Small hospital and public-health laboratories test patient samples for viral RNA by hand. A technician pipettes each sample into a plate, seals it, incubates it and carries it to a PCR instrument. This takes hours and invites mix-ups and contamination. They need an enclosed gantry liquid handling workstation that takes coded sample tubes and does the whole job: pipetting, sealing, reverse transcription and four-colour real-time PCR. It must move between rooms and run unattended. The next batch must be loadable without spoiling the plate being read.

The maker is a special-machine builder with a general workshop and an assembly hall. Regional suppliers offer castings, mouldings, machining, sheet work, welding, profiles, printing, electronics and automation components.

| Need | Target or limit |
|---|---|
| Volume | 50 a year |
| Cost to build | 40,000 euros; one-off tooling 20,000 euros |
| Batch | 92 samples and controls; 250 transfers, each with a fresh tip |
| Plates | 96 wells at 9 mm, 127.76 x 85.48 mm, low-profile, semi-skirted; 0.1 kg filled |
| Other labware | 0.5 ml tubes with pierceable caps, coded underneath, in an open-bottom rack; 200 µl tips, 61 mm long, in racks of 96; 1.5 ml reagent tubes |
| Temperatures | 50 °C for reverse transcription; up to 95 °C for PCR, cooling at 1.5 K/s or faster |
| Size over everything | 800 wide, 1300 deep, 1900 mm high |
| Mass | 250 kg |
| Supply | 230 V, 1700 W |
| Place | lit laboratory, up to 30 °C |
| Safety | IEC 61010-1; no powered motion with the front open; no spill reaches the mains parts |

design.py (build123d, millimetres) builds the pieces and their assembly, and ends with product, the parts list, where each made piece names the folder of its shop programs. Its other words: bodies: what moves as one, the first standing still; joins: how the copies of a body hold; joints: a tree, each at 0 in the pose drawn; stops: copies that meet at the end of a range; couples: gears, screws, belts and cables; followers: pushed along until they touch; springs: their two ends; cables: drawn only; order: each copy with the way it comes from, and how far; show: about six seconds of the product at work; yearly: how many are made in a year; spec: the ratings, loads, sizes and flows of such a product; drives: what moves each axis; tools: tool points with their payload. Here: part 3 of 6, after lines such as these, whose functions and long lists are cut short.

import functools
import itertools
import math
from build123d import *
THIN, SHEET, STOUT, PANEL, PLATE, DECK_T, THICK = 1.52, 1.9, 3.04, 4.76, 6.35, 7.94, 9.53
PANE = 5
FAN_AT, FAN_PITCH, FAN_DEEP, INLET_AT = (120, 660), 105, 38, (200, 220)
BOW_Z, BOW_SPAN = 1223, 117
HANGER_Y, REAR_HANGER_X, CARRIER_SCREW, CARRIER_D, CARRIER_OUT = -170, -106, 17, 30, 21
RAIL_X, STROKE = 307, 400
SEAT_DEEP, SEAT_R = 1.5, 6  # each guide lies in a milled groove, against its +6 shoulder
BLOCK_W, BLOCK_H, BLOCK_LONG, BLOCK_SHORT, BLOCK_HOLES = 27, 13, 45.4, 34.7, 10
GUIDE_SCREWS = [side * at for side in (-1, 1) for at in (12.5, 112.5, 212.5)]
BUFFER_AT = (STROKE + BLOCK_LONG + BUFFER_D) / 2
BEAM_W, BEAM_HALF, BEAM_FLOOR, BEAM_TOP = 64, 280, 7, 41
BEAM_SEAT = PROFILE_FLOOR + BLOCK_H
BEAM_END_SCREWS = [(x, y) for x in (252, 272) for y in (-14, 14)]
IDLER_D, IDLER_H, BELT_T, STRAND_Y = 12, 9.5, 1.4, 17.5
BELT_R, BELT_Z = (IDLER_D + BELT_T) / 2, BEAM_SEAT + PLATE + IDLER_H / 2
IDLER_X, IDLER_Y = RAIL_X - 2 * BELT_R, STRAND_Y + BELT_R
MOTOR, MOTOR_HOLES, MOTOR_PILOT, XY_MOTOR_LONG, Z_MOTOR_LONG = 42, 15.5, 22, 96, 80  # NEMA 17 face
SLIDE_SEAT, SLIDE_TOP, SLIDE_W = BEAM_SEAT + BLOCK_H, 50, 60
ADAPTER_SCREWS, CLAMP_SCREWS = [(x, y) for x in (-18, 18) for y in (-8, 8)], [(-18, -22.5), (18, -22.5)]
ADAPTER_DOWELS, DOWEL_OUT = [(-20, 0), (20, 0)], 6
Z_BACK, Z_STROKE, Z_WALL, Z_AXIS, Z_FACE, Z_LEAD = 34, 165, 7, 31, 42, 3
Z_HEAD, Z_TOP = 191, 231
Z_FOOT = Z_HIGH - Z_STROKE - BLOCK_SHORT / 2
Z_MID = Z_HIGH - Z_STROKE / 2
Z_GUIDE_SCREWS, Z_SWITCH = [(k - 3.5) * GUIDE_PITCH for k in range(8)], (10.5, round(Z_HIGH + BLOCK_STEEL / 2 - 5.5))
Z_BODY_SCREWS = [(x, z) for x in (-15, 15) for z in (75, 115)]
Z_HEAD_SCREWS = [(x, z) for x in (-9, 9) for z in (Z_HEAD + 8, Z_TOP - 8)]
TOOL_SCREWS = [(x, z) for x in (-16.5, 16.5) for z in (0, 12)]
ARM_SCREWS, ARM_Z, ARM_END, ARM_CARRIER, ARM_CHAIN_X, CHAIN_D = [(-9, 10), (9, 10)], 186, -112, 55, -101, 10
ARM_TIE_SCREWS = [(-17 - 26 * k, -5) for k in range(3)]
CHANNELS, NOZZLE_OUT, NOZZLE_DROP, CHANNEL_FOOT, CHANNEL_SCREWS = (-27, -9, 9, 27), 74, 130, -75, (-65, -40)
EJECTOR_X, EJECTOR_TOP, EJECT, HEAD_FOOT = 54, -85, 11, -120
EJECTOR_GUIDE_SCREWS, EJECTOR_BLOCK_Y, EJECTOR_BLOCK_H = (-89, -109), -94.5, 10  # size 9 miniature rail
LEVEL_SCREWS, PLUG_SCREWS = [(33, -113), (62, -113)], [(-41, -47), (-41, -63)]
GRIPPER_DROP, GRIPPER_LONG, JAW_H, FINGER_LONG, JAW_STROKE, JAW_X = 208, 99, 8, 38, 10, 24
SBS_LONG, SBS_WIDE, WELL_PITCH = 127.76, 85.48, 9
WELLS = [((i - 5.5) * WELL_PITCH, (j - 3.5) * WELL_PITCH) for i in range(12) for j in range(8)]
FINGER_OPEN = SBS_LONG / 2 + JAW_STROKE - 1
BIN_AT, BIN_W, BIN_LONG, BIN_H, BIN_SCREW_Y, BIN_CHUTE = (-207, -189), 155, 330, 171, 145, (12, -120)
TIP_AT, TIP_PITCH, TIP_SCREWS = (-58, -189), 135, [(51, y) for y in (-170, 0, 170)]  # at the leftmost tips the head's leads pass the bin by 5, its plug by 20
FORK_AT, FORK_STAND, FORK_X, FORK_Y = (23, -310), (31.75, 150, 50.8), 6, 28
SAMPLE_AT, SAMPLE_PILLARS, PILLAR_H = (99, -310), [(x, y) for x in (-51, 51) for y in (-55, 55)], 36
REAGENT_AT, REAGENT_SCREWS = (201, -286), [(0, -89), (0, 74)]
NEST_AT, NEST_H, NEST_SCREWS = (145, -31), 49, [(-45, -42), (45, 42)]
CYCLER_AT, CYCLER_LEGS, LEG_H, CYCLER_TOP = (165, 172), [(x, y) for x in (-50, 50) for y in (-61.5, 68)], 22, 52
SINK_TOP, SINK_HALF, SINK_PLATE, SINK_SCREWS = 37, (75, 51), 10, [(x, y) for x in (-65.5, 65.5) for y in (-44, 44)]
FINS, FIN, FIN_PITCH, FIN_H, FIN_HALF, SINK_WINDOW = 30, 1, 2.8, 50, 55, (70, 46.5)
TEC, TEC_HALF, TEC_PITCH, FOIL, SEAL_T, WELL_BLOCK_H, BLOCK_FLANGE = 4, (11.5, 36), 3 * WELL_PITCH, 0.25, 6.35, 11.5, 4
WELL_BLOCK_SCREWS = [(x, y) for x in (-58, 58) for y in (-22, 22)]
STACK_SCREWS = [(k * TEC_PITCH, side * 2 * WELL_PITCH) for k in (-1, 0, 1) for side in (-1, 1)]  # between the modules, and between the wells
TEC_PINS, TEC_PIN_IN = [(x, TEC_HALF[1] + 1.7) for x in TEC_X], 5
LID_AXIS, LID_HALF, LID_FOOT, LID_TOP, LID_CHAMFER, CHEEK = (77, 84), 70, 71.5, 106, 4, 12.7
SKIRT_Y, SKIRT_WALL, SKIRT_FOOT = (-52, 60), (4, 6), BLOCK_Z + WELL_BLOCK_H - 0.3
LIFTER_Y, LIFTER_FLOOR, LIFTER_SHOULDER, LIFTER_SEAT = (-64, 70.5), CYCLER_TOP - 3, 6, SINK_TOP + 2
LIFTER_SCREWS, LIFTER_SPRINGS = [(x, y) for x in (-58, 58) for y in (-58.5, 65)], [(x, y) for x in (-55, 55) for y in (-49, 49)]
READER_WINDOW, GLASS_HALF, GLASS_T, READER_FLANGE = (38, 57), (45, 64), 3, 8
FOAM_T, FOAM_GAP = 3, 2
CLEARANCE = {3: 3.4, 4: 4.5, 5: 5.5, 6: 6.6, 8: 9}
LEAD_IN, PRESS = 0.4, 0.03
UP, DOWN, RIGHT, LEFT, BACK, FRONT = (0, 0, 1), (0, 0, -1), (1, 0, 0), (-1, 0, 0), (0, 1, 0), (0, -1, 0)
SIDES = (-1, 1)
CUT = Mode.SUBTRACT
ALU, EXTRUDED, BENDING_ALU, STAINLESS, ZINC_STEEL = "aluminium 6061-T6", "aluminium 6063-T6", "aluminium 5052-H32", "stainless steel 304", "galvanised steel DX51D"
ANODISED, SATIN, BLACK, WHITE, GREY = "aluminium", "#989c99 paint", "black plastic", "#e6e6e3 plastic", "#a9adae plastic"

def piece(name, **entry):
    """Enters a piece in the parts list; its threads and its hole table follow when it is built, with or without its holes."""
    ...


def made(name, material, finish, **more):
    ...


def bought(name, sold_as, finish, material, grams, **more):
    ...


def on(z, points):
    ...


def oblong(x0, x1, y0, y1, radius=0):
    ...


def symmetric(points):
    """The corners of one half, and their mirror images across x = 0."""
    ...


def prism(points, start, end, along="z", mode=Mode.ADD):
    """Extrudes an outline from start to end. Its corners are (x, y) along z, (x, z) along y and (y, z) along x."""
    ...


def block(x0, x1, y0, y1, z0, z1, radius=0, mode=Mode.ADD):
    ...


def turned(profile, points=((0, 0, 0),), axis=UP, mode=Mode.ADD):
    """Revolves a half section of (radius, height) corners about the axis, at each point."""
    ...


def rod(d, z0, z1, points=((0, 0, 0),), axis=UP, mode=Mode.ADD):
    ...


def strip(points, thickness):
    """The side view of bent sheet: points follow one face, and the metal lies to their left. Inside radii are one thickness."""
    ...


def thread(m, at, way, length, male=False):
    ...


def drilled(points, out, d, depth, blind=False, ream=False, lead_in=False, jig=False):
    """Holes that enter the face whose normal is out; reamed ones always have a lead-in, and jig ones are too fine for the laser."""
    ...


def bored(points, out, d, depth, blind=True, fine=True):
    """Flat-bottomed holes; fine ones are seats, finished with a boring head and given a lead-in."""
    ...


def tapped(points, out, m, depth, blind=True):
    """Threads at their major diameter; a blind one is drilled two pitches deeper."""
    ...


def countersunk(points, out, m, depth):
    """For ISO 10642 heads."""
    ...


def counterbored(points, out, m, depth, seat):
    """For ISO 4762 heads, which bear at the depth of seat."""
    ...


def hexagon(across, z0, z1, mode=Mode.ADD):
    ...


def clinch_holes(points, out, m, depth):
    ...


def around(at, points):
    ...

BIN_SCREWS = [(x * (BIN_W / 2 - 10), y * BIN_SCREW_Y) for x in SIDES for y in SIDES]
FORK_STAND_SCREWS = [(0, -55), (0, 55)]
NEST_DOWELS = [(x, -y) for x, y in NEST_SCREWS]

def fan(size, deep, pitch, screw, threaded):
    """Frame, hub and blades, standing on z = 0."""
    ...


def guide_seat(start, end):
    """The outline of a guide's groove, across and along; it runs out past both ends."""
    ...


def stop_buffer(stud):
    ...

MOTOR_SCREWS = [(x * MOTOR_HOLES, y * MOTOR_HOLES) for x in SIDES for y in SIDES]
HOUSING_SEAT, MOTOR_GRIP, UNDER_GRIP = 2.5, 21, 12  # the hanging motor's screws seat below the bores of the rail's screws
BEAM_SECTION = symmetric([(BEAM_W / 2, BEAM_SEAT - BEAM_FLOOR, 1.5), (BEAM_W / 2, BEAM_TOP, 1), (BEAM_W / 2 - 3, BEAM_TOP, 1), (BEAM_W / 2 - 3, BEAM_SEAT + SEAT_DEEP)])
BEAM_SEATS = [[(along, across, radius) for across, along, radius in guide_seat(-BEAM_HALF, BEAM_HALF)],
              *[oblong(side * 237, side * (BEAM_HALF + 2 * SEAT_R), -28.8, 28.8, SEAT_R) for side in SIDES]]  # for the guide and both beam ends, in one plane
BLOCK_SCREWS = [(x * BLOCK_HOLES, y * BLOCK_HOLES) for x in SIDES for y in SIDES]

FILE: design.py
@made("Beam", EXTRUDED, ANODISED)
def make_beam():
    with BuildPart() as p:
        prism(BEAM_SECTION, -BEAM_HALF, BEAM_HALF, "x")
        for seat in BEAM_SEATS:
            prism(seat, BEAM_SEAT, BEAM_SEAT + SEAT_DEEP, mode=CUT)
        tapped([(x, 0, BEAM_SEAT) for x in GUIDE_SCREWS], UP, 3, BEAM_FLOOR, blind=False)
        tapped([(side * BUFFER_AT, 0, BEAM_SEAT) for side in SIDES], UP, 5, BEAM_FLOOR, blind=False)
        tapped([(side * x, y, BEAM_SEAT) for side in SIDES for x, y in BEAM_END_SCREWS], UP, 4, BEAM_FLOOR, blind=False)
    return p.part

@made("Beam end", ALU, ANODISED)
def make_beam_end():
    """Joins the beam to an X guide block and carries two idlers."""
    half = [(243, 28.6, 2), (BEAM_HALF + 2, 28.6, 8), (BEAM_HALF + 5, 31.5), (RAIL_X + 14.5, 31.5, 3)]
    with BuildPart() as p:
        prism(half + [(x, -y, *r) for x, y, *r in reversed(half)], 0, PLATE)
        countersunk(on(PLATE, BEAM_END_SCREWS), UP, 4, PLATE)
        counterbored(on(PLATE, around((RAIL_X, 0), BLOCK_SCREWS)), UP, 3, PLATE, PLATE - 3)
        tapped([(IDLER_X, side * IDLER_Y, PLATE) for side in SIDES], UP, 3, PLATE, blind=False)
    return p.part


SLIDE_STEP, SLIDE_LIP = BEAM_TOP + 1, (2, 3)


@made("Slide", ALU, ANODISED)
def make_slide():
    """A lip under it lies against the guide block's ground side, and two dowels clock the Z adapter on it."""
    side, edge, (wide, deep) = BLOCK_W / 2, BEAM_W / 2, SLIDE_LIP
    with BuildPart() as p:
        prism([(-edge, SLIDE_TOP), (-edge, SLIDE_STEP), (-side, SLIDE_STEP), (-side, SLIDE_SEAT), (side, SLIDE_SEAT), (side, SLIDE_SEAT - deep), (side + wide, SLIDE_SEAT - deep),
               (side + wide, SLIDE_STEP), (edge, SLIDE_STEP), (edge, SLIDE_TOP)], -SLIDE_W / 2, SLIDE_W / 2, "x")
        counterbored(on(SLIDE_TOP, BLOCK_SCREWS), UP, 3, SLIDE_TOP - SLIDE_SEAT, 7)
        counterbored(on(SLIDE_TOP, CLAMP_SCREWS), UP, 3, SLIDE_TOP - SLIDE_STEP, 3.5)
        tapped(on(SLIDE_TOP, ADAPTER_SCREWS), UP, 4, SLIDE_TOP - SLIDE_SEAT, blind=False)
        drilled(on(SLIDE_TOP, ADAPTER_DOWELS), UP, 4 - PRESS, SLIDE_TOP - SLIDE_SEAT, ream=True)
    return p.part


@bought("Belt clamp", "toothed clamp for both ends of a GT2 x 6 belt", ANODISED, ALU, 18)
def make_belt_clamp():
    with BuildPart() as p:
        block(-25, 25, -27, -14.2, BELT_Z - 4, SLIDE_STEP)
        for side in SIDES:
            block(side * 5, side * 25, -STRAND_Y - BELT_T / 2, BELT_T / 2 - STRAND_Y, BELT_Z - 4, BELT_Z + 3.2, mode=CUT)
        tapped(on(SLIDE_STEP, CLAMP_SCREWS), UP, 3, 7)
    return p.part


# ---------------------------------------------------------------- Z units; y = 0 is the back of the Z body

ADAPTER = (50.8, 76.2, PLATE)


@made("Z adapter", ALU, ANODISED)
def make_z_adapter():
    foot, tall, wall = ADAPTER
    with BuildPart() as p:
        prism([(0, 0), (foot, 0), (foot, wall), (wall, wall), (wall, tall), (0, tall)], -25, 25, "x")
        drilled([(x, Z_BACK + y, wall) for x, y in ADAPTER_SCREWS], UP, CLEARANCE[4], wall)
        drilled([(x, Z_BACK + y, 0) for x, y in ADAPTER_DOWELS], DOWN, 4.1, wall, lead_in=True)
        drilled([(x, 0, z - SLIDE_TOP) for x, z in Z_BODY_SCREWS], FRONT, CLEARANCE[4], wall)
    return p.part


Z_SECTION = symmetric([(24, 0, 1.5), (24, 1 - Z_FACE, 1), (21.2, 1 - Z_FACE, 1), (21.2, -Z_WALL - SEAT_DEEP)])
Z_SEATS = [guide_seat(Z_FOOT, Z_TOP), oblong(-21.1, 21.1, Z_SWITCH[1] - 6, Z_TOP + 2 * SEAT_R, SEAT_R)]  # for the guide and the coupling housing, in one plane
Z_STOP_SCREWS = [(x, -Z_WALL / 2) for x in (-14, 14)]


@made("Z body", EXTRUDED, ANODISED)
def make_z_body():
    with BuildPart() as p:
        prism(Z_SECTION, Z_FOOT, Z_TOP)
        for seat in Z_SEATS:
            prism(seat, -Z_WALL - SEAT_DEEP, -Z_WALL, "y", CUT)
        tapped([(0, 0, Z_MID + z) for z in Z_GUIDE_SCREWS], BACK, 3, Z_WALL, blind=False)
        tapped([(x, 0, z) for x, z in Z_BODY_SCREWS], BACK, 4, Z_WALL + SEAT_DEEP, blind=False)
        drilled([(x, 0, z) for x, z in Z_HEAD_SCREWS], BACK, CLEARANCE[4], Z_WALL)
        tapped(on(Z_FOOT, Z_STOP_SCREWS), DOWN, 3, 7)
        tapped([(Z_SWITCH[0], 0, Z_SWITCH[1])], BACK, 5, Z_WALL, blind=False)
    return p.part


@made("Z stop", STAINLESS, "stainless steel")
def make_z_stop():
    with BuildPart() as p:
        block(-24, 24, -19, 1, 0, STOUT, 2)
        drilled(on(STOUT, Z_STOP_SCREWS), UP, CLEARANCE[3], STOUT)
    return p.part


@bought("Home switch", "inductive proximity switch M5 with lock nut, 24 V, range 1.5", "chrome", "brass C360", 3)
def make_home_switch():
    """Set 0.8 from the guide block, whose steel middle covers half its face 5.5 before the top of the stroke, and all of it over the last 3."""
    with BuildPart() as p:
        rod(5, -Z_WALL - 2.2, 14)
        hexagon(7, 0, 2.5)
        thread(5, (0, 0, 0), DOWN, Z_WALL + 2.2, male=True)
    return p.part


RETAINER_SCREWS, COUPLING_Z = [(-14, 0), (14, 0)], 17


@made("Coupling housing", ALU, ANODISED)
def make_coupling_housing():
    """The ball screw's axis is x = y = 0; two 625 bearings sit in its foot, the motor's pilot in its top. The coupling takes 0.1 of offset between them."""
    tall, back = Z_TOP - Z_HEAD, Z_AXIS - Z_WALL
    with BuildPart() as p:
        block(-MOTOR / 2, MOTOR / 2, -MOTOR / 2, back, 0, tall)
        bored([(0, 0, 0)], DOWN, 16, 10)
        drilled([(0, 0, 0)], DOWN, 13, 12)
        bored([(0, 0, tall)], UP, MOTOR_PILOT + 0.05, tall - 12)
        counterbored(on(0, MOTOR_SCREWS), DOWN, 3, tall, tall - MOTOR_GRIP)
        tapped(on(0, RETAINER_SCREWS), DOWN, 3, 7)
        tapped([(x, back, z - Z_HEAD) for x, z in Z_HEAD_SCREWS], BACK, 4, 10.2)
        tapped([(x, -MOTOR / 2, ARM_Z + up - Z_HEAD) for x, up in ARM_SCREWS], FRONT, 3, 7)
        drilled([(5, -MOTOR / 2, COUPLING_Z + z) for z in (4, 16)], FRONT, 6, 17)  # for the key, to both screws of the coupling
    return p.part


@made("Bearing retainer", STAINLESS, "stainless steel")
def make_bearing_retainer():
    with BuildPart() as p:
        prism(symmetric([(MOTOR / 2, -11, 2), (MOTOR / 2, 11, 2), (11.5, 11), (11.5, MOTOR / 2, 2)]), 0, STOUT)
        drilled([(0, 0, STOUT)], UP, 13, STOUT)
        countersunk(on(0, RETAINER_SCREWS), DOWN, 3, STOUT)
    return p.part


@piece("Bearing inner ring", bought="BEARING 625")
def make_bearing_inner_ring():
    with BuildPart() as p:
        turned(oblong(2.5, 4.25, 0, 5))
    return p.part


@piece("Bearing outer ring", bought="BEARING 625")
def make_bearing_outer_ring():
    with BuildPart() as p:
        turned([(6.25, 0), (8, 0), (8, 5), (6.25, 5), (6.25, 4.7), (4.3, 4.7), (4.3, 0.3), (6.25, 0.3)])
    return p.part


BALL_SCREW = "ball screw 8 x 3, 230 long, with flanged nut and machined end"
NUT_FOOT, NUT_FLANGE, FLANGE_SCREWS = -15, 3, [(-14.5, 0), (14.5, 0)]


@bought("Ball screw", BALL_SCREW, "steel", "bearing steel 100Cr6", 75)
def make_ball_screw():
    """z = 0 is the shoulder under the bearings."""
    low = Z_FOOT - Z_HEAD - 1
    with BuildPart() as p:
        turned([(0, low), (3.5, low), (4, low + 0.5), (4, 0), (2.5, 0), (2.5, 16.8), (2, 16.8), (2, 26), (0, 26)])
        thread(5, (0, 0, 16.8), DOWN, 7.5, male=True)
    return p.part


@bought("Ball nut", BALL_SCREW, "steel", "bearing steel 100Cr6", 36)
def make_ball_nut():
    """Its flange is bolted under the nut block, and takes the thrust both ways and the torque."""
    with BuildPart() as p:
        block(-18, 18, -8, 8, NUT_FOOT - NUT_FLANGE, NUT_FOOT, 5)
        turned([(0, NUT_FOOT), (7.49, NUT_FOOT), (7.49, 12), (7, 12.5), (0, 12.5)])
        rod(8.06, NUT_FOOT - NUT_FLANGE, 12.5, mode=CUT)
        drilled(on(NUT_FOOT, FLANGE_SCREWS), UP, CLEARANCE[3], NUT_FLANGE)
    return p.part


@bought("Coupling", "bellows clamp coupling 16 x 20, bores 4 and 5, 0.5 N m", ANODISED, ALU, 9)
def make_coupling():
    with BuildPart() as p:
        turned([(2, 0), (8, 0), (8, 8), (7, 8), (7, 12), (8, 12), (8, 20), (2.5, 20), (2.5, 10), (2, 10)])
    return p.part


NUT_BLOCK_SCREWS = [(x * BLOCK_HOLES, z * 7.5) for x in SIDES for z in SIDES]


@made("Nut block", ALU, ANODISED)
def make_nut_block():
    """The ball screw's axis is x = y = 0; its back lies on the guide block and its front takes the tool."""
    front, back = Z_AXIS - Z_FACE, Z_AXIS - Z_WALL - BLOCK_H
    with BuildPart() as p:
        block(-20, 20, front, back, NUT_FOOT, 16)
        bored([(0, 0, NUT_FOOT)], DOWN, 15, 16 - NUT_FOOT, blind=False)
        tapped(on(NUT_FOOT, FLANGE_SCREWS), DOWN, 3, 8.5)
        counterbored([(x, front, z) for x, z in NUT_BLOCK_SCREWS], FRONT, 3, back - front, 5)
        tapped([(x, front, z) for x, z in TOOL_SCREWS], FRONT, 3, 8)
    return p.part


@made("Carrier arm", STAINLESS, "stainless steel")
def make_carrier_arm():
    """z = 0 lies on the front of the coupling housing, and y is up. Its end folds back for the carrier, and a tapered cheek beside the Z body."""
    with BuildPart() as p:
        prism(strip([(ARM_END, -ARM_CARRIER - 25), (ARM_END, 0), (25, 0), (25, -45)], SHEET), -115, 15, "y")
        block(ARM_END - 3, 8, -116, -15, -90, 3, mode=CUT)
        prism([(-15, 3), (-15, -12, 3), (-116, -12), (-116, 3)], 8, 28, "x", CUT)
        prism([(15, -25), (-60, -45), (15, -45)], 24, 28, "x", CUT)
        drilled(on(SHEET, [*ARM_SCREWS, (ARM_CHAIN_X, 0), (ARM_CHAIN_X + 9, 7), (ARM_CHAIN_X + 9, -7)]), UP, CLEARANCE[3], SHEET)
        drilled([(25, y, -24) for y in (-32, -57)], LEFT, CLEARANCE[3], SHEET)
        tapped(on(SHEET, ARM_TIE_SCREWS), UP, 3, SHEET, blind=False)
        drilled([(ARM_END, 0, side * CARRIER_SCREW - ARM_CARRIER) for side in SIDES], RIGHT, CLEARANCE[4], SHEET)
    return p.part


@bought("Chain end", "end bracket for energy chain 10, M3 insert", BLACK, "PA6-GF30", 5)
def make_chain_end():
    with BuildPart() as p:
        block(-8, 8, 0, 24, -8, 8, 2)
        rod(CHAIN_D + 0.5, -8, 8, [(0, 16, 0)], mode=CUT)
        tapped([(0, 0, 0)], FRONT, 3, 8)
    return p.part


# ---------------------------------------------------------------- pipetting head; drawn from the front, y up, z = 0 on the nut block

HEAD_CHAIN = (-36, 4)
NOZZLE_Z = NOZZLE_OUT - Z_FACE - PLATE


@made("Head plate", ALU, ANODISED)
def make_head_plate():
    with BuildPart() as p:
        prism([(22, 17, 2), (-46, 17, 3), (-46, CHANNEL_FOOT, 3), (27, CHANNEL_FOOT, 3), (27, HEAD_FOOT, 2), (68, HEAD_FOOT, 2), (68, -28, 3), (22, -12, 3)], 0, PLATE)
        countersunk(on(PLATE, [*TOOL_SCREWS, HEAD_CHAIN, *LEVEL_SCREWS, *PLUG_SCREWS]), UP, 3, PLATE)
        countersunk([(x, y, 0) for x in (*CHANNELS, EJECTOR_X) for y in CHANNEL_SCREWS], DOWN, 3, PLATE)
        tapped([(EJECTOR_X, y, PLATE) for y in EJECTOR_GUIDE_SCREWS], UP, 3, PLATE, blind=False)
    return p.part


PLUG_SIDE, PLUG_BOOT = -47, -32


@bought("Head plug", "keyed plug and socket, 18 poles, 24 V 2 A, M3 inserts", BLACK, "PA6 V0", 25)
def make_head_plug():
    """Behind the head plate, under the chain: the head comes off here."""
    with BuildPart() as p:
        block(PLUG_SIDE, -27, -70, -40, -24, 0, 2)
        rod(12, -40, PLUG_BOOT, [(HEAD_CHAIN[0], 0, -16)], BACK)
        tapped(on(0, PLUG_SCREWS), UP, 3, 7)
    return p.part


# The valve opens the shared line through its orifice, 0.12 microlitres a millisecond at 50 mbar. The channel's own sensor reads
# the air over the liquid, so each tip is metered by itself, and a clog, a leak or an empty tube shows in its pressure curve.
CHANNEL = "pipetting channel with dosing valve 24 V 2 W, orifice 0.05, filter and pressure sensor 5 V, port M5"
CHANNEL_FACE, VALVE_SOCKET, SENSOR_SOCKET = NOZZLE_Z + 9, (-30, -17), (-60, -47)
PORT_DEEP, SEAL_ROOM = 8, 0.8


@bought("Channel body", CHANNEL, "#b7b7b0 paint", ALU, 45)
def make_channel_body():
    with BuildPart() as p:
        block(-8.5, 8.5, CHANNEL_FOOT, -35, 0, CHANNEL_FACE, 2)
        block(-3, 3, *SENSOR_SOCKET, CHANNEL_FACE, CHANNEL_FACE + 4)
        tapped([(0, y, 0) for y in CHANNEL_SCREWS], DOWN, 3, 7)
        turned([(0, 0), (2.5, 0), (2.5, PORT_DEEP), (2.1, PORT_DEEP), (2.1, PORT_DEEP + SEAL_ROOM), (0, PORT_DEEP + SEAL_ROOM)], [(0, CHANNEL_FOOT, NOZZLE_Z)], BACK, CUT)
        thread(5, (0, CHANNEL_FOOT, NOZZLE_Z), BACK, PORT_DEEP)
        rod(1.5, CHANNEL_FOOT, -35, [(0, 0, NOZZLE_Z)], BACK, CUT)
    return p.part


@bought("Channel valve", CHANNEL, BLACK, "PBT-GF30 V0", 22)
def make_channel_valve():
    with BuildPart() as p:
        block(-8, 8, -35, -14, 2, CHANNEL_FACE, 2)
        block(-3, 3, *VALVE_SOCKET, CHANNEL_FACE, CHANNEL_FACE + 4)
        rod(7, -14, -7, [(0, 0, NOZZLE_Z)], BACK)  # push-in fitting for 4 mm tube
        rod(1.5, -35, -7, [(0, 0, NOZZLE_Z)], BACK, CUT)
        rod(4, -13, -7, [(0, 0, NOZZLE_Z)], BACK, CUT)
    return p.part


MANIFOLD_Y = -2


@bought("Air manifold", "push-in manifold, one inlet and four stems for 4 mm tube", "#3a3c40 plastic", "PBT-GF30", 12)
def make_air_manifold():
    inlet, stems = CHANNELS[0] - 16, [(x, 0, NOZZLE_Z) for x in CHANNELS]
    with BuildPart() as p:
        rod(10, inlet, CHANNELS[-1] + 6, [(0, MANIFOLD_Y, NOZZLE_Z)], RIGHT)
        rod(4, -13, MANIFOLD_Y, stems, BACK)
        rod(2.5, inlet, CHANNELS[-1] + 3, [(0, MANIFOLD_Y, NOZZLE_Z)], RIGHT, CUT)
        rod(4, inlet, inlet + 12, [(0, MANIFOLD_Y, NOZZLE_Z)], RIGHT, CUT)
        rod(1.5, -13, MANIFOLD_Y, stems, BACK, CUT)
    return p.part


SPIGOT_LONG, SPIGOT_D, SPIGOT_BORE = NOZZLE_DROP + CHANNEL_FOOT, 6.35, 2.1  # thick-walled 1/4 inch tube
SPIGOT_CONE = [(1.5, -SPIGOT_LONG), (2.36, 1.5 - SPIGOT_LONG), (2.65, 9 - SPIGOT_LONG), (SPIGOT_D / 2, 10 - SPIGOT_LONG)]
SPIGOT_STUD = [(1.9, 0), (1.9, 1.5), (2.5, 1.5), (2.5, PORT_DEEP - 0.5), (2, PORT_DEEP)]
SPIGOT_FLATS, FLATS_LONG = 5.5, 6


@made("Spigot", "stainless steel 316", "stainless steel")
def make_spigot():
    """M5 into the channel, where its end squeezes an O-ring by a fifth; its nose finds a 200 microlitre tip from 1 mm aside, and its cone seals in it."""
    with BuildPart() as p:
        top = SPIGOT_STUD[-1][1]
        turned([(SPIGOT_BORE / 2, -SPIGOT_LONG), *SPIGOT_CONE, (SPIGOT_D / 2, 0), *SPIGOT_STUD, (SPIGOT_BORE / 2, top)])
        for side in SIDES:
            block(side * SPIGOT_FLATS / 2, side * SPIGOT_D, -SPIGOT_D, SPIGOT_D, -FLATS_LONG, 0, mode=CUT)
        thread(5, (0, 0, top), DOWN, top - 1.5, male=True)
    return p.part


SLEEVE_SEAT, SLEEVE_D, SLEEVE_BORE = 10, 12.7, 6.6
SLEEVE_LONG = NOZZLE_DROP + EJECTOR_TOP - EJECT + 1  # the stroke ends 1 past the spigot
SLEEVE_TOP, NECK_R, SLEEVE_FLOAT = 3, SLEEVE_SEAT / 2 - 0.1, 0.3
SLEEVE_GROOVE = [(NECK_R, SLEEVE_FLOAT + 1.1), (4, SLEEVE_FLOAT + 1.1), (4, SLEEVE_FLOAT), (NECK_R, SLEEVE_FLOAT)]  # DIN 6799 8
SLEEVE_NECK = [(NECK_R - LEAD_IN, SLEEVE_TOP), (NECK_R, SLEEVE_TOP - LEAD_IN), (NECK_R, -PANEL), (SLEEVE_D / 2, -PANEL)]
SLEEVE_NOSE = [(4.2, -SLEEVE_LONG), (SLEEVE_D / 2, 4 - SLEEVE_LONG)]


@made("Ejector sleeve", "acetal (POM)", "#c4c4bd plastic")
def make_ejector_sleeve():
    """Floats in the ejector bar, between its shoulder and a clip; it slides on the spigot and pushes the tip off."""
    with BuildPart() as p:
        turned([(SLEEVE_BORE / 2, SLEEVE_TOP), *SLEEVE_NECK[:2], *SLEEVE_GROOVE, *SLEEVE_NECK[2:], *SLEEVE_NOSE[::-1], (SLEEVE_BORE / 2, -SLEEVE_LONG)])
    return p.part


BOSS_FOOT, BAR_BACK = EJECTOR_TOP - 19, NOZZLE_Z - EJECTOR_BLOCK_H
EJECTOR_BLOCK_SCREWS = [(EJECTOR_X + x * 7.5, EJECTOR_BLOCK_Y + y * 5) for x in SIDES for y in SIDES]


@made("Ejector bar", ALU, ANODISED)
def make_ejector_bar():
    """The spigots' axes lie in y = 0. Its boss is screwed to a guide block, which takes the moment of the four tips, and the rod pushes it there."""
    left, under, boss = CHANNELS[0] - 10, EJECTOR_TOP - PANEL, (EJECTOR_X - 12, EJECTOR_X + 12)
    with BuildPart() as p:
        prism([(left, EJECTOR_TOP), (left, under), (boss[0], under, 6), (boss[0], BOSS_FOOT), (boss[1], BOSS_FOOT), (boss[1], EJECTOR_TOP)], -10, BAR_BACK, "y")
        drilled([(x, 0, under) for x in CHANNELS], DOWN, SLEEVE_SEAT, PANEL, ream=True)
        drilled([(EJECTOR_X, 0, BOSS_FOOT)], DOWN, CLEARANCE[4], EJECTOR_TOP - BOSS_FOOT)
        counterbored([(x, -10, z) for x, z in EJECTOR_BLOCK_SCREWS], FRONT, 3, BAR_BACK + 10, BAR_BACK + 10 - 5.5)
    return p.part


EJECTOR_GUIDE, EJECTOR_RAIL_H, EJECTOR_RAIL_SEAT = "linear guide MGN9C, rail 41, with block", 6.5, 3


@bought("Ejector rail", EJECTOR_GUIDE, "steel", "bearing steel 100Cr6", 16)
def make_ejector_rail():
    with BuildPart() as p:
        prism(symmetric([(4.5, 0), (4.5, 3.8), (3.8, 4.5), (4.5, 5.2), (4.5, EJECTOR_RAIL_H)]), HEAD_FOOT, HEAD_FOOT + 41, "y")
        counterbored([(0, y, EJECTOR_RAIL_H) for y in EJECTOR_GUIDE_SCREWS], UP, 3, EJECTOR_RAIL_H, EJECTOR_RAIL_H - EJECTOR_RAIL_SEAT)
    return p.part


@bought("Ejector block", EJECTOR_GUIDE, "steel", "bearing steel 100Cr6", 16)
def make_ejector_block():
    ends = (EJECTOR_BLOCK_Y - 28.9 / 2, EJECTOR_BLOCK_Y + 28.9 / 2)
    with BuildPart() as p:
        prism(oblong(-10, 10, 2, EJECTOR_BLOCK_H), *ends, "y")
        prism(symmetric([(4.54, 0), (4.54, 3.82), (3.86, 4.5), (4.54, 5.18), (4.54, EJECTOR_RAIL_H + 0.04)]), *ends, "y", CUT)
        tapped([(x - EJECTOR_X, y, EJECTOR_BLOCK_H) for x, y in EJECTOR_BLOCK_SCREWS], UP, 3, 3.3)
    return p.part


# Z presses four tips on with 60 N at most; they come off again with 35 to 51 N.
EJECTOR, EJECTOR_END = "captive linear stepper motor NEMA 11 with lead screw, on a foot, 24 V 1 A, stroke 11, 90 N at 10 mm/s", -18


@bought("Ejector motor", EJECTOR, "#b2b4b7 paint", "steel DC01", 190)
def make_ejector_motor():
    with BuildPart() as p:
        block(-13, 13, CHANNEL_FOOT, -30, 0, NOZZLE_Z + 13, 2)
        prism(oblong(-14, 14, NOZZLE_Z - 14, NOZZLE_Z + 14, 3), -63, EJECTOR_END, "y")
        rod(8.1, CHANNEL_FOOT, -36, [(0, 0, NOZZLE_Z)], BACK, CUT)
        rod(12.2, -52 - EJECT, -48, [(0, 0, NOZZLE_Z)], BACK, CUT)
        tapped([(0, y, 0) for y in CHANNEL_SCREWS], DOWN, 3, 7)
    return p.part


@bought("Ejector rod", EJECTOR, "steel", "stainless steel 303", 18)
def make_ejector_rod():
    with BuildPart() as p:
        rod(8, EJECTOR_TOP, -37, [(0, 0, NOZZLE_Z)], BACK)
        rod(12, -52, -48, [(0, 0, NOZZLE_Z)], BACK)
        tapped([(0, EJECTOR_TOP, NOZZLE_Z)], FRONT, 4, 9)
    return p.part


@bought("Level sensor", "ultrasonic level sensor 24 V 0.5 W", "#22283a plastic", "PBT-GF30", 15)
def make_level_sensor():
    with BuildPart() as p:
        block(26, 66, HEAD_FOOT, HEAD_FOOT + 14, -14, 0, 1.5)
        rod(9, HEAD_FOOT, HEAD_FOOT + 1, [(46, 0, -7)], BACK, CUT)
        tapped(on(0, LEVEL_SCREWS), UP, 3, 11)
    return p.part



GRIPPER_SCREWS, GRIPPER_ARM_SCREWS = [(0, -7.5), (0, 7.5)], [(0, y) for y in (-8, -28, -48)]
GRIPPER_DOWELS, GRIPPER_FLANGE = [(0, -15), (0, 15)], 20
ARM_W, ARM_DEEP, ARM_FOOT = 15.88, 20, 18


@made("Gripper plate", ALU, ANODISED)
def make_gripper_plate():
    """Drawn from the front, y up, z = 0 on the nut block."""
    with BuildPart() as p:
        prism([(22, 17, 2), (-46, 17, 3), (-46, -8, 3), (-22, -26, 3), (-12, -56, 3), (12, -56, 3), (22, -26, 3)], 0, PLATE)
        countersunk(on(PLATE, [*TOOL_SCREWS, HEAD_CHAIN]), UP, 3, PLATE)
        countersunk(on(0, GRIPPER_ARM_SCREWS), DOWN, 4, PLATE)
    return p.part


@made("Gripper arm", ALU, ANODISED)
def make_gripper_arm():
    """Stands on edge on the gripper plate; its foot reaches back under the middle of the beam, and two dowels clock the gripper on it. Pulling with 20 N moves the fingers 0.1 aside."""
    under, front, step = Z_FACE + Z_BACK, PLATE + ARM_DEEP, ARM_FOOT - GRIPPER_DROP
    toe = -under - GRIPPER_FLANGE - 1
    with BuildPart() as p:
        prism([(-2, PLATE), (-2, front, 6), (-GRIPPER_DROP, front, 6), (-GRIPPER_DROP, toe), (step, toe), (step, PLATE, 6)], -ARM_W / 2, ARM_W / 2, "x")
        tapped(on(PLATE, GRIPPER_ARM_SCREWS), DOWN, 4, 11.5)
        drilled([(x, -GRIPPER_DROP, z - under) for x, z in GRIPPER_SCREWS], FRONT, CLEARANCE[4], ARM_FOOT)
        drilled([(x, -GRIPPER_DROP, z - under) for x, z in GRIPPER_DOWELS], FRONT, 4 - PRESS, ARM_FOOT, ream=True)
    return p.part


GRIPPER = "servo gripper 24 V 2 A: motor, worm gearbox, rack and pinion, 10 mm and 50 N a jaw"
PINION_R, JAW_SCREWS, JAW_PINS = 4, [(JAW_X - 5, 0), (JAW_X + 5, 0)], [(JAW_X, -9), (JAW_X, 9)]


@bought("Gripper", GRIPPER, "#b2b4b7 paint", ALU, 260)
def make_gripper():
    """Hangs from z = 0; a T-slot in its foot guides both jaws, whose racks pass each other."""
    foot = -GRIPPER_LONG
    with BuildPart() as p:
        block(-19, 19, -GRIPPER_FLANGE, GRIPPER_FLANGE, -10, 0, 3)
        block(-19, 19, -13, 13, foot + 20, 0, 3)
        block(-38, 38, -13, 13, foot, foot + 22, 2)
        block(-JAW_X - 10, JAW_X + 10, -8.05, 8.05, foot + 2.95, foot + 14.05, mode=CUT)
        block(-JAW_X - 10, JAW_X + 10, -5.05, 5.05, foot, foot + 3, mode=CUT)
        block(10 + JAW_STROKE - JAW_X, JAW_X - JAW_STROKE - 10, -9, 9, foot, foot + 8.9)
        rod(4.06, foot + 14, foot + 34, mode=CUT)
        tapped(on(0, GRIPPER_SCREWS), UP, 4, 9)
        drilled(on(0, GRIPPER_DOWELS), UP, 4.05, DOWEL_OUT + 1, blind=True, ream=True)
    return p.part


@bought("Gripper pinion", GRIPPER, "steel", "steel C45", 4)
def make_gripper_pinion():
    with BuildPart() as p:
        turned([(0, 9), (PINION_R, 9), (PINION_R, 14), (2, 14), (2, 33.9), (0, 33.9)], [(0, 0, -GRIPPER_LONG)])
    return p.part


@bought("Gripper jaw", GRIPPER, "steel", "steel C45", 22)
def make_gripper_jaw():
    foot = -GRIPPER_LONG
    with BuildPart() as p:
        block(JAW_X - 10, JAW_X + 10, -13, 13, foot - JAW_H, foot - 0.5)
        block(JAW_X - 10, JAW_X + 10, -5, 5, foot - JAW_H, foot + 3)
        block(JAW_X - 10, JAW_X + 10, -8, 8, foot + 3, foot + 9)
        block(-3, JAW_X + 10, PINION_R + 0.05, 8, foot + 9, foot + 14)
        tapped(on(foot - JAW_H, JAW_SCREWS), DOWN, 3, 7)
        drilled(on(foot - JAW_H, JAW_PINS), DOWN, 3.05, 5.5, blind=True, ream=True)
    return p.part


PAD_T = 2


@made("Finger", BENDING_ALU, ANODISED)
def make_finger():
    """z = 0 lies on the jaw and +z hangs down; two pins clock it there."""
    with BuildPart() as p:
        prism(strip([(JAW_X - 11, 0), (FINGER_OPEN + PAD_T + STOUT, 0), (FINGER_OPEN + PAD_T + STOUT, FINGER_LONG)], STOUT), -15, 15, "y")
        drilled(on(STOUT, JAW_SCREWS), UP, CLEARANCE[3], STOUT)
        drilled(on(0, JAW_PINS), DOWN, 3 - PRESS, STOUT, ream=True)
    return p.part


@made("Finger pad", "rubber NBR", "black rubber")
def make_finger_pad():
    with BuildPart() as p:
        block(-14, 14, -5, 5, 0, PAD_T, 2)
    return p.part


# ---------------------------------------------------------------- deck stations; z = 0 is the deck

BIN_LIP, BIN_LEAD_IN, BIN_STOPS = 17, (25, 6), [(-40, -60), (40, -60)]
BIN_STOP_STUD = 4


@made("Bin wall", STAINLESS, "#8d9799 paint")
def make_bin_wall():
    """Drawn lying on its outer face, x up from the deck; its lower lip guides the drawer, and is cut back at the ends to lead it in."""
    (along, back), end = BIN_LEAD_IN, BIN_LONG / 2
    with BuildPart() as p:
        prism(strip([(0, BIN_LIP), (0, 0), (BIN_H, 0), (BIN_H, BIN_LIP)], THIN), -end, end, "y")
        for side in SIDES:
            prism([(side * end, BIN_LIP - back), (side * end, BIN_LIP), (side * (end - along), BIN_LIP)], 0, THIN, "x", CUT)
        clinch_holes([(0, side * BIN_SCREW_Y, 10) for side in SIDES], LEFT, 3, THIN)
        clinch_holes([(BIN_H, side * (BIN_SCREW_Y - 25), 10) for side in SIDES], RIGHT, 3, THIN)
    return p.part


BIN_LID_SCREWS = [(x, y - math.copysign(25, y)) for x, y in BIN_SCREWS]


@made("Bin lid", STAINLESS, "#8d9799 paint")
def make_bin_lid():
    """With the chute through which the tips drop; its rear edge folds down to close the bin."""
    with BuildPart() as p:
        prism(strip([(-BIN_LONG / 2, 0), (BIN_LONG / 2 + 2, 0), (BIN_LONG / 2 + 2, -BIN_H + 2)], THIN), -BIN_W / 2, BIN_W / 2, "x")
        drilled(on(THIN, [BIN_CHUTE]), UP, 72, THIN)
        drilled(on(THIN, BIN_LID_SCREWS), UP, CLEARANCE[3], THIN)
        clinch_holes(on(THIN, BIN_STOPS), UP, 5, THIN)  # for the drawer's stops
    return p.part


@bought("Drawer buffer", "stop buffer 10 x 10, rubber on a steel core, short stud M5 x 4 with socket", "black rubber", "mild steel S235", 4)
def make_drawer_buffer():
    """Its stud ends just above the lid's nut, since the pipettor's Z unit passes close over the bin."""
    return stop_buffer(BIN_STOP_STUD)


@bought("Chute ring", "cable bush 72, open 66", GREY, "PA6", 8, flexible=True)
def make_chute_ring():
    with BuildPart() as p:
        turned([(34.6, 2), (40, 2, 1), (40, 0), (36, 0), (36, -THIN), (36.5, -THIN), (35.6, -6), (34.6, -6)])
    return p.part


DRAWER_HALF, DRAWER_BOW_Z, DRAWER_TAIL = BIN_W / 2 - BIN_LIP - 0.2, 80, BIN_LONG / 2 - 2


@made("Waste drawer", STAINLESS, "stainless steel")
def make_waste_drawer():
    """A folded tray for a waste liner; its tall front takes the handle's screws.
    Its rear wall runs close under the lid, so it can't tip, and meets two buffers."""
    end = BIN_LONG / 2
    with BuildPart() as p:
        prism(strip([(-DRAWER_HALF, 100), (-DRAWER_HALF, 0), (DRAWER_HALF, 0), (DRAWER_HALF, 100)], SHEET), 5 - end, end - 7, "y")
        prism(strip([(-end, 155), (-end, 0), (DRAWER_TAIL, 0), (DRAWER_TAIL, BIN_H - 0.6)], SHEET), 5 - DRAWER_HALF, DRAWER_HALF - 5, "x")
        drilled([(0, -end, DRAWER_BOW_Z + side * BOW_SPAN / 2) for side in SIDES], FRONT, CLEARANCE[5], SHEET)
    return p.part


@made("Drawer front", BENDING_ALU, "#38393e paint")
def make_drawer_front():
    with BuildPart() as p:
        block(-BIN_W / 2, BIN_W / 2, 1, BIN_H + THIN, 0, STOUT, 1)
        drilled([(0, DRAWER_BOW_Z + side * BOW_SPAN / 2, STOUT) for side in SIDES], UP, CLEARANCE[5], STOUT)
    return p.part


def footprint(y, z0, z1, play=0.0, radius=3.0, mode=Mode.ADD):
    """The ANSI/SLAS footprint, its long side along y."""
    block(-SBS_WIDE / 2 - play, SBS_WIDE / 2 + play, y - SBS_LONG / 2 - play, y + SBS_LONG / 2 + play, z0, z1, radius, mode)


WELLS_ALONG_Y = [(y, x) for x, y in WELLS]


@made("Tip rack nest", ALU, ANODISED)
def make_tip_rack_nest():
    with BuildPart() as p:
        block(-49, 58, -TIP_PITCH - 72, TIP_PITCH + 72, 0, PANEL, 3)
        for k in (-1, 0, 1):
            footprint(k * TIP_PITCH, 0, PANEL, 0.25, 2.5, CUT)
        countersunk(on(PANEL, TIP_SCREWS), UP, 4, PANEL)
    return p.part


TIPS = "rack of 96 piercing tips, 200 microlitres, 61 long"
TIP_TOP, TIP_LONG, TIP_SEAT, TUBE_FLOOR = 79, 61, 7, 14


@bought("Tip box", TIPS, "#85857c plastic", "PP", 55, prop=True)
def make_tip_box():
    with BuildPart() as p:
        footprint(0, 0, 60)
        footprint(0, 1.5, 60, -1.5, 2, CUT)
    return p.part


@bought("Tip tray", TIPS, WHITE, "PP", 60, prop=True)
def make_tip_tray():
    with BuildPart() as p:
        footprint(0, 56, 76, 1.5, 4)
        footprint(0, 56, 60, mode=CUT)
        footprint(0, 60, 74, -2, 2, CUT)
        block(-30, 30, -70, 70, 56, 60, mode=CUT)
        block(-50, 50, -50, 50, 56, 60, mode=CUT)
        rod(5.8, 74, 76, on(0, WELLS_ALONG_Y), mode=CUT)
        turned([(0.25, -TIP_LONG), (0.5, -TIP_LONG), (2.95, -5), (2.95, -3), (3.7, -3), (3.7, 0), (2.58, 0), (2.31, -TIP_SEAT)], on(TIP_TOP, WELLS_ALONG_Y))
    return p.part


FORK_SCREWS = [(FORK_X, FORK_Y - 12), (FORK_X, FORK_Y + 12)]


@made("Sensor stand", ALU, ANODISED)
def make_sensor_stand():
    wide, long, tall = FORK_STAND
    with BuildPart() as p:
        block(-wide / 2, wide / 2, -long / 2, long / 2, 0, tall)
        tapped(on(0, FORK_STAND_SCREWS), DOWN, 4, 10)
        tapped(on(tall, FORK_SCREWS), UP, 4, 10)
    return p.part


@bought("Tip light barrier", "laser fork light barrier 50, 24 V 1 W", "#6f7378 paint", "zinc", 110)
def make_tip_light_barrier():
    """Checks that the tips are on, and off again."""
    with BuildPart() as p:
        prism(symmetric([(37, 0), (37, 64, 4), (25, 64, 4), (25, 12, 2)]), -6, 6, "x")
        counterbored([(0, y - FORK_Y, 12) for _, y in FORK_SCREWS], UP, 4, 12, 4.5)
        rod(5, -1.5, 0, [(0, -37, 27)], FRONT, CUT)  # case screw
        turned(oblong(2.5, 3.5, -1, 0), [(6, -3, 6)], RIGHT, CUT)  # round the sensitivity dial
    return p.part


@made("Sample nest", ALU, ANODISED)
def make_sample_nest():
    with BuildPart() as p:
        block(-59, 59, -72, 72, 0, PANEL, 4)
        footprint(0, 0, PANEL, 0.25, 2.5, CUT)
        drilled(on(PANEL, SAMPLE_PILLARS), UP, 5, PANEL)
    return p.part


PILLAR_D, CHAMFER = 12.7, 0.5


def chamfered(d, length):
    return [(d / 2 - CHAMFER, 0), (d / 2, CHAMFER), (d / 2, length - CHAMFER), (d / 2 - CHAMFER, length)]


@made("Pillar", ALU, ANODISED)
def make_pillar():
    with BuildPart() as p:
        turned([(0, 0), *chamfered(PILLAR_D, PILLAR_H), (0, PILLAR_H)])
        tapped([(0, 0, 0)], DOWN, 4, 11)
        tapped([(0, 0, PILLAR_H)], UP, 4, 11)
    return p.part


@made("Hold down plate", "PC", "clear")
def make_hold_down_plate():
    """Keeps pierced tubes from lifting with the tips."""
    with BuildPart() as p:
        block(-59, 59, -72, 72, 0, PANE, 4)
        drilled(on(PANE, WELLS_ALONG_Y), UP, 6, PANE)
        drilled(on(PANE, SAMPLE_PILLARS), UP, CLEARANCE[4], PANE)
    return p.part


@bought("Thumb screw", "knurled thumb screw DIN 653 M4 x 12", "stainless steel", "stainless steel 303", 6)
def make_thumb_screw():
    with BuildPart() as p:
        turned([(0, -12), (1.6, -12), (2, -11.5), (2, 0), (8, 0), (8, 3.5, 0.5), (0, 3.5)])
        thread(4, (0, 0, 0), DOWN, 12, male=True)
    return p.part


@bought("Sample rack", "open-bottom rack with 92 coded sample tubes, 0.5 ml, pierceable caps", "#c4c8cc plastic", "PP", 170, prop=True)
def make_sample_rack():
    with BuildPart() as p:
        footprint(0, 0, 24)
        footprint(0, 0, 21, -2, 2, CUT)
        turned([(0, TUBE_FLOOR - 1), (3.2, TUBE_FLOOR - 1), (3.9, 39.5), (0, 39.5)], on(0, WELLS_ALONG_Y[4:]))
    return p.part


GLASS_SEAT = -FOAM_GAP - GLASS_T


@bought("Rack reader", "camera reader for tube codes, USB 5 V 2.5 W", "#2d2f33 plastic", "ABS", 600)
def make_rack_reader():
    """Hangs under the deck's window, and holds its glass against the gasket."""
    (x, y), (a, b) = READER_WINDOW, GLASS_HALF
    with BuildPart() as p:
        block(-59, 59, -70, 70, -READER_FLANGE, 0, 4)
        block(-42, 42, -64, 64, -95, 0, 4)
        block(-a - 0.3, a + 0.3, -b - 0.3, b + 0.3, GLASS_SEAT, 0, 2, CUT)
        block(-x, x, -y, y, GLASS_SEAT - 2, 0, 4, CUT)
        drilled(on(0, SAMPLE_PILLARS), UP, CLEARANCE[4], READER_FLANGE)
    return p.part


@bought("Reader glass", "anti-reflective glass 90 x 128 x 3, edges ground", "clear", "glass", 86)
def make_reader_glass():
    x, y = GLASS_HALF
    with BuildPart() as p:
        block(-x, x, -y, y, 0, GLASS_T, 3)
    return p.part

@made("Reader gasket", "foam", "black rubber")
def make_reader_gasket():
    """Closed-cell foam between the glass and the deck, squeezed by a third: what leaks from a tube stays on the glass."""
    (x, y), (a, b) = READER_WINDOW, GLASS_HALF
    with BuildPart() as p:
        block(-a, a, -b, b, 0, FOAM_T, 3)
        block(-x, x, -y, y, 0, FOAM_T, 5, CUT)
    return p.part


REAGENT_SILL, REAGENT_Y, REAGENT_LONG, REAGENT_H, PLUNGER_Z = 14, -15, 127, 26, 27
REAGENT_BORES = [(x - 3, y) for y in (46, 28, 10, -8, -26, -44) for x in CHANNELS]  # a column for each channel
REAGENT_DOWELS = [(0, -55), (15, 55)]  # the block seats one way round only
REAGENT_TUBES = REAGENT_BORES[:2 * len(CHANNELS)]


@made("Reagent holder", ALU, ANODISED)
def make_reagent_holder():
    """The reagent block drops between its two ends, where a spring plunger presses it against its dowels."""
    y0, y1 = REAGENT_Y - REAGENT_LONG / 2 - 0.2, REAGENT_Y + REAGENT_LONG / 2 + 0.2
    with BuildPart() as p:
        prism([(-99, 0), (99, 0), (99, 50), (y1, 50), (y1, REAGENT_SILL), (y0, REAGENT_SILL), (y0, 50), (-99, 50)], -41, 41, "x")
        tapped(on(0, REAGENT_SCREWS), DOWN, 4, 10)
        tapped([(0, -99, PLUNGER_Z)], FRONT, 6, 99 + y0, blind=False)
        drilled(on(0, around((0, REAGENT_Y), REAGENT_DOWELS)), DOWN, 4 - PRESS, REAGENT_SILL, ream=True)
    return p.part


@bought("Spring plunger", "ball spring plunger M6 x 14", "stainless steel", "stainless steel 303", 2)
def make_spring_plunger():
    with BuildPart() as p:
        turned([(0, -0.2), (1.2, -0.2), (1.75, 0.3), (2.4, 0.3), (3, 0.9), (3, 14), (0, 14)])
        hexagon(3, 11, 14, CUT)
        thread(6, (0, 0, 14), DOWN, 13.7, male=True)
    return p.part


def dowel(d, length):
    with BuildPart() as p:
        turned([(0, 0), (0.4 * d, 0), (d / 2, 0.1 * d), (d / 2, length - 0.1 * d), (0.4 * d, length), (0, length)])
    return p.part


@piece("Small dowel", bought="ISO2338 3x8")
def make_small_dowel():
    return dowel(3, 8)


@piece("Dowel", bought="ISO2338 4x16")
def make_dowel():
    return dowel(4, 16)


@piece("Long dowel", bought="ISO2338 4x24")
def make_long_dowel():
    return dowel(4, 24)


@made("Reagent block", ALU, ANODISED)
def make_reagent_block():
    """Bored for 1.5 ml tubes, with a finger recess in its side."""
    with BuildPart() as p:
        block(-38, 38, -REAGENT_LONG / 2, REAGENT_LONG / 2, 0, REAGENT_H)
        prism(oblong(-54, 54, 5, 20, 4), 34, 38, "x", CUT)
        drilled(on(REAGENT_H, REAGENT_BORES), UP, 11, 20, blind=True)
        drilled(on(0, REAGENT_DOWELS), DOWN, 4.1, 8, blind=True, lead_in=True)
    return p.part


@bought("Reagent tube", "microtube 1.5 ml, open", "#c9d0da plastic", "PP", 2, prop=True)
def make_reagent_tube():
    with BuildPart() as p:
        turned([(0, -19), (3, -19), (5.4, -12), (5.4, 0), (6.5, 0), (6.5, 2), (5.4, 2), (5.4, 14), (6.5, 14), (6.5, 24), (4.4, 24), (4.4, -12), (2.2, -18), (0, -18)])
    return p.part


WELL_D, WELL_DEEP, WELL_TAPER, WELL_NOSE, PLATE_RIM = 6, 10, 8.5, 1.6, 7.5  # the 17 degree cone of a low-profile PCR plate
WELL_CONE = [(0, -WELL_DEEP), (WELL_D / 2 - WELL_DEEP * math.tan(math.radians(WELL_TAPER)), -WELL_DEEP, WELL_NOSE), (WELL_D / 2, 0)]


NEST_HALF = (65, 50)


@made("Nest base", ALU, ANODISED)
def make_nest_base():
    x, y = NEST_HALF
    with BuildPart() as p:
        block(-x, x, -y, y, 0, DECK_T, 1)
        drilled(on(DECK_T, NEST_SCREWS + NEST_DOWELS), UP, CLEARANCE[4], DECK_T)
    return p.part


@made("Plate nest", ALU, ANODISED)
def make_plate_nest():
    """The plate's wells hang in its holes while it is filled: columns 5 to 12 with four tips at a time, 1 to 4 with two, while the bare spigots stay 54 above it."""
    x, y = NEST_HALF
    with BuildPart() as p:
        block(-x, x, -y, y, DECK_T, NEST_H)
        prism(oblong(-35, 35, NEST_H - 21, NEST_H - 6, 5), x - 4, x, "x", CUT)
        drilled(on(NEST_H, WELLS), UP, WELL_D + 0.2, WELL_DEEP, blind=True)
        tapped(on(DECK_T, NEST_SCREWS), DOWN, 4, 11)
        drilled(on(DECK_T, NEST_DOWELS), DOWN, 4.2, 10, blind=True, lead_in=True)
    return p.part


@bought("PCR plate", "96-well PCR plate, low profile, semi-skirted, ANSI/SLAS pitch", WHITE, "PP", 25, prop=True)
def make_pcr_plate():
    with BuildPart() as p:
        block(-SBS_LONG / 2, SBS_LONG / 2, -SBS_WIDE / 2, SBS_WIDE / 2, 0, 7, 3)
        block(1 - SBS_LONG / 2, SBS_LONG / 2 - 1, 1 - SBS_WIDE / 2, SBS_WIDE / 2 - 1, 0, 6, 2, CUT)
        turned([*WELL_CONE, (3.3, 2), (3.3, PLATE_RIM), (0, PLATE_RIM)], on(0, WELLS))
        turned([(0, -9), (1.1, -9), (2.7, 2), (2.8, PLATE_RIM), (0, PLATE_RIM)], on(0, WELLS), mode=CUT)
    return p.part


# ---------------------------------------------------------------- cycler and RT block

LEG_D = 14.287


@made("Leg", ALU, "#55575a paint")
def make_leg():
    with BuildPart() as p:
        turned([(CLEARANCE[4] / 2, 0), *chamfered(LEG_D, LEG_H), (CLEARANCE[4] / 2, LEG_H)])
    return p.part


CHEEK_X, CHEEK_FEET_Y, LEAD_WAY, SINK_SCREW_SEAT = LID_HALF + 0.2 + CHEEK / 2, (59, 75), (48, 60), LIFTER_FLOOR - 4.5
CHEEK_SCREWS = [(side * CHEEK_X, y) for side in SIDES for y in CHEEK_FEET_Y]


@made("Cycler base", ALU, "#78818a paint")
def make_cycler_base():
    """The heat sink hangs in the pocket underneath, the well block stands in the window, and the plate lifter lies in the recess on top.
    The leads leave by the window's rear bay, where they are potted in black silicone against light and damp."""
    x, y = LEAD_WAY
    with BuildPart() as p:
        block(-84, 84, -67, 80, LEG_H, CYCLER_TOP, 4)
        prism(symmetric([(77, -53, 6), (77, 53, 6), (x + 7, 53), (x, y, 6)]), LEG_H, SINK_TOP, mode=CUT)
        prism(symmetric([(63, -42, 6), (63, 42, 6), (x, 42), (x, y - 1, 6)]), SINK_TOP, CYCLER_TOP, mode=CUT)
        block(-LID_HALF, LID_HALF, LIFTER_Y[0] - 0.5, LIFTER_Y[1] + 0.5, LIFTER_FLOOR, CYCLER_TOP, 6, CUT)
        tapped(on(LEG_H, CYCLER_LEGS), DOWN, 4, 12)
        counterbored(on(LIFTER_FLOOR, SINK_SCREWS), UP, 4, LIFTER_FLOOR - SINK_TOP, LIFTER_FLOOR - SINK_SCREW_SEAT)
        counterbored(on(LEG_H, CHEEK_SCREWS), DOWN, 4, CYCLER_TOP - LEG_H, 18)
        bored(on(LIFTER_FLOOR, LIFTER_SPRINGS), UP, 8.5, LIFTER_FLOOR - LIFTER_SEAT, fine=False)
        tapped(on(LIFTER_FLOOR, LIFTER_SCREWS), UP, 3, 8)
    return p.part


# The lid wedges the wells into their cones, and 95 N free them. As it opens, four springs raise the lifter under the plate's skirt with 113 N, and lift the plate 2 clear.
LIFTER_FOOT = SKIRT_FOOT - STOUT
LIFTER_RANGE = (LIFTER_FLOOR - LIFTER_FOOT, LIFTER_FLOOR + LIFTER_SHOULDER - SKIRT_FOOT)
LIFTER_SPRING = {"wire": 1, "outer": 8, "active_coils": 5, "free_length": 16.5, "fitted_length": round(LIFTER_FOOT - LIFTER_SEAT, 2)}  # 5.1 N a mm


@made("Plate lifter", STAINLESS, "blackened steel")
def make_plate_lifter():
    """A frame round the well block. The lid's skirt presses it down, and so the two shut the room's light out of the chamber."""
    x, y = BLOCK_HALF
    with BuildPart() as p:
        block(0.5 - LID_HALF, LID_HALF - 0.5, *LIFTER_Y, 0, STOUT, 5.5)
        block(-x - 1, x + 1, -y - 1, y + 1, 0, STOUT, 1, CUT)
        drilled(on(STOUT, LIFTER_SCREWS), UP, 4.5, STOUT)
    return p.part


@made("Lifter spring", STAINLESS, "stainless steel")
def make_lifter_spring():
    r = LIFTER_SPRING["outer"] / 2
    with BuildPart() as p:
        turned(oblong(r - LIFTER_SPRING["wire"], r, 0, LIFTER_SPRING["fitted_length"]))
    return p.part


@bought("Shoulder screw", "shoulder screw 4 x 6, M3 x 7, hexagon socket", "stainless steel", "stainless steel 303", 2)
def make_shoulder_screw():
    """z = 0 is its shoulder."""
    top = LIFTER_SHOULDER + 3
    with BuildPart() as p:
        turned([(0, -7), (1.2, -7), (1.5, -6.7), (1.5, 0), (2, 0), (2, LIFTER_SHOULDER), (3.5, LIFTER_SHOULDER), (3.5, top - 0.3), (3.2, top), (0, top)])
        hexagon(2, top - 2, top, CUT)
        thread(3, (0, 0, 0), DOWN, 7, male=True)
    return p.part


# Block and filled plate hold 185 J/K. The four modules pump 340 W and more while the block is the warmer side, 2 K/s,
# and the sink, 0.33 m2 at 0.1 K/W, stands 30 K over the cabinet's air at the cycle's mean of 300 W.
FIN_Y = [(k - (FINS - 1) / 2) * FIN_PITCH for k in range(FINS)]


@made("Heat sink", EXTRUDED, ANODISED)
def make_heat_sink():
    """z = 0 is the modules' seat, faced flat to 0.025 after the fins are skived."""
    x, y = SINK_HALF
    with BuildPart() as p:
        block(-x, x, -y, y, -SINK_PLATE, 0)
        with Locations(*[(0, across, -SINK_PLATE - FIN_H / 2) for across in FIN_Y]):
            Box(2 * FIN_HALF, FIN, FIN_H)
        tapped(on(0, SINK_SCREWS), UP, 4, SINK_PLATE, blind=False)
        tapped(on(0, WELL_BLOCK_SCREWS), UP, 3, SINK_PLATE, blind=False)
        bored(on(-SINK_PLATE - FIN_H, STACK_SCREWS), DOWN, 9, FIN_H, fine=False)
        drilled(on(0, STACK_SCREWS), UP, CLEARANCE[3], SINK_PLATE)
        drilled(on(0, TEC_PINS), UP, 3 - PRESS, TEC_PIN_IN + 1, blind=True, ream=True)
    return p.part


SHROUD_WALL, SHROUD_FLOOR, SHROUD_FOOT = 2.5, 8, -32
SINK_FAN_SCREWS = [(x * 82.5 / 2, y * 82.5 / 2) for x in SIDES for y in SIDES]


@made("Sink shroud", "PA12", BLACK)
def make_sink_shroud():
    """Closes the way from the sink to the deck, so the fan's air comes from the cabinet and goes back into it, and none reaches the samples."""
    (x, y), top = (half - 0.5 for half in SINK_WINDOW), SINK_TOP - SINK_PLATE - FOAM_GAP
    with BuildPart() as p:
        block(-x, x, -y, y, -DECK_T, top, 2)
        block(-FIN_HALF, FIN_HALF, -y, y, SHROUD_FOOT, -DECK_T)
        for z in (FOAM_GAP, top - 3):
            block(-SINK_HALF[0], SINK_HALF[0], -SINK_HALF[1], SINK_HALF[1], z, z + 3, 3)
        block(SHROUD_WALL - x, x - SHROUD_WALL, SHROUD_WALL - y, y - SHROUD_WALL, SHROUD_FOOT + SHROUD_FLOOR, top, 1, CUT)
        drilled([(0, 0, SHROUD_FOOT)], DOWN, 84, SHROUD_FLOOR)
        drilled(on(SHROUD_FOOT, SINK_FAN_SCREWS), DOWN, 5, SHROUD_FLOOR)
    return p.part


@made("Shroud gasket", "foam", "black rubber")
def make_shroud_gasket():
    """Closed-cell foam on each flange of the shroud, squeezed by a third."""
    with BuildPart() as p:
        block(-SINK_HALF[0], SINK_HALF[0], -SINK_HALF[1], SINK_HALF[1], 0, FOAM_T, 3)
        block(-SINK_WINDOW[0], SINK_WINDOW[0], -SINK_WINDOW[1], SINK_WINDOW[1], 0, FOAM_T, 2, CUT)
    return p.part


@piece("Insert M4", bought="INSERT M4x8")
def make_insert_m4():
    with BuildPart() as p:
        turned(oblong(2, 2.5, -8, 0))
    return p.part


@bought("Sink fan", "fan 92 x 38, 24 V 14 W", BLACK, "PBT-GF30 V0", 190)
def make_sink_fan():
    return fan(92, FAN_DEEP, 2 * SINK_FAN_SCREWS[-1][0], 4, False)


@bought("Peltier module", "edge-sealed thermoelectric module for cycling, 23 x 72, 24 V 6 A, lapped to one height", WHITE, "ceramic", 28)
def make_peltier_module():
    """The four lie side by side with two screws along each long edge, and have both leads at their rear ends."""
    x, y = TEC_HALF
    with BuildPart() as p:
        block(-x, x, -y, y, 0, TEC)
    return p.part


@bought("Graphite foil", "graphite thermal interface pad 23 x 72 x 0.25, adhesive on one side", "#3a3c40 plastic", "graphite", 0.5)
def make_graphite_foil():
    x, y = TEC_HALF
    with BuildPart() as p:
        block(-x, x, -y, y, 0, FOIL)
    return p.part


# One spring under each of the four screws at the ends, and two nested under each of the six between the modules: 5760 N, or 0.85 MPa on the modules, hot or cold.
SPRING_T, SPRING_H, SPRING_SET = 0.5, 0.55, 0.15


@bought("Disc spring", "disc spring DIN 2093, 8 x 3.2 x 0.5, 0.7 high", "blackened steel", "spring steel", 0.2, flexible=True)
def make_disc_spring():
    """Drawn free."""
    with BuildPart() as p:
        turned([(1.6, SPRING_H + SPRING_SET - SPRING_T), (4, 0), (4, SPRING_T), (1.6, SPRING_H + SPRING_SET)])
    return p.part


PROBE = (12, 3.5, 3)


def probe():
    """Its side y = 0 and its foot are set in thermal epoxy."""
    long, wide, tall = PROBE
    with BuildPart() as p:
        block(-long / 2, long / 2, 0, wide, 0, tall)
    return p.part


@bought("Thermal fuse", "thermal fuse 128 C, 48 V 15 A", WHITE, "ceramic", 1)
def make_thermal_fuse():
    return probe()


@bought("Temperature probe", "platinum temperature sensor Pt1000 in a flat case", "stainless steel", STAINLESS, 1)
def make_temperature_probe():
    return probe()
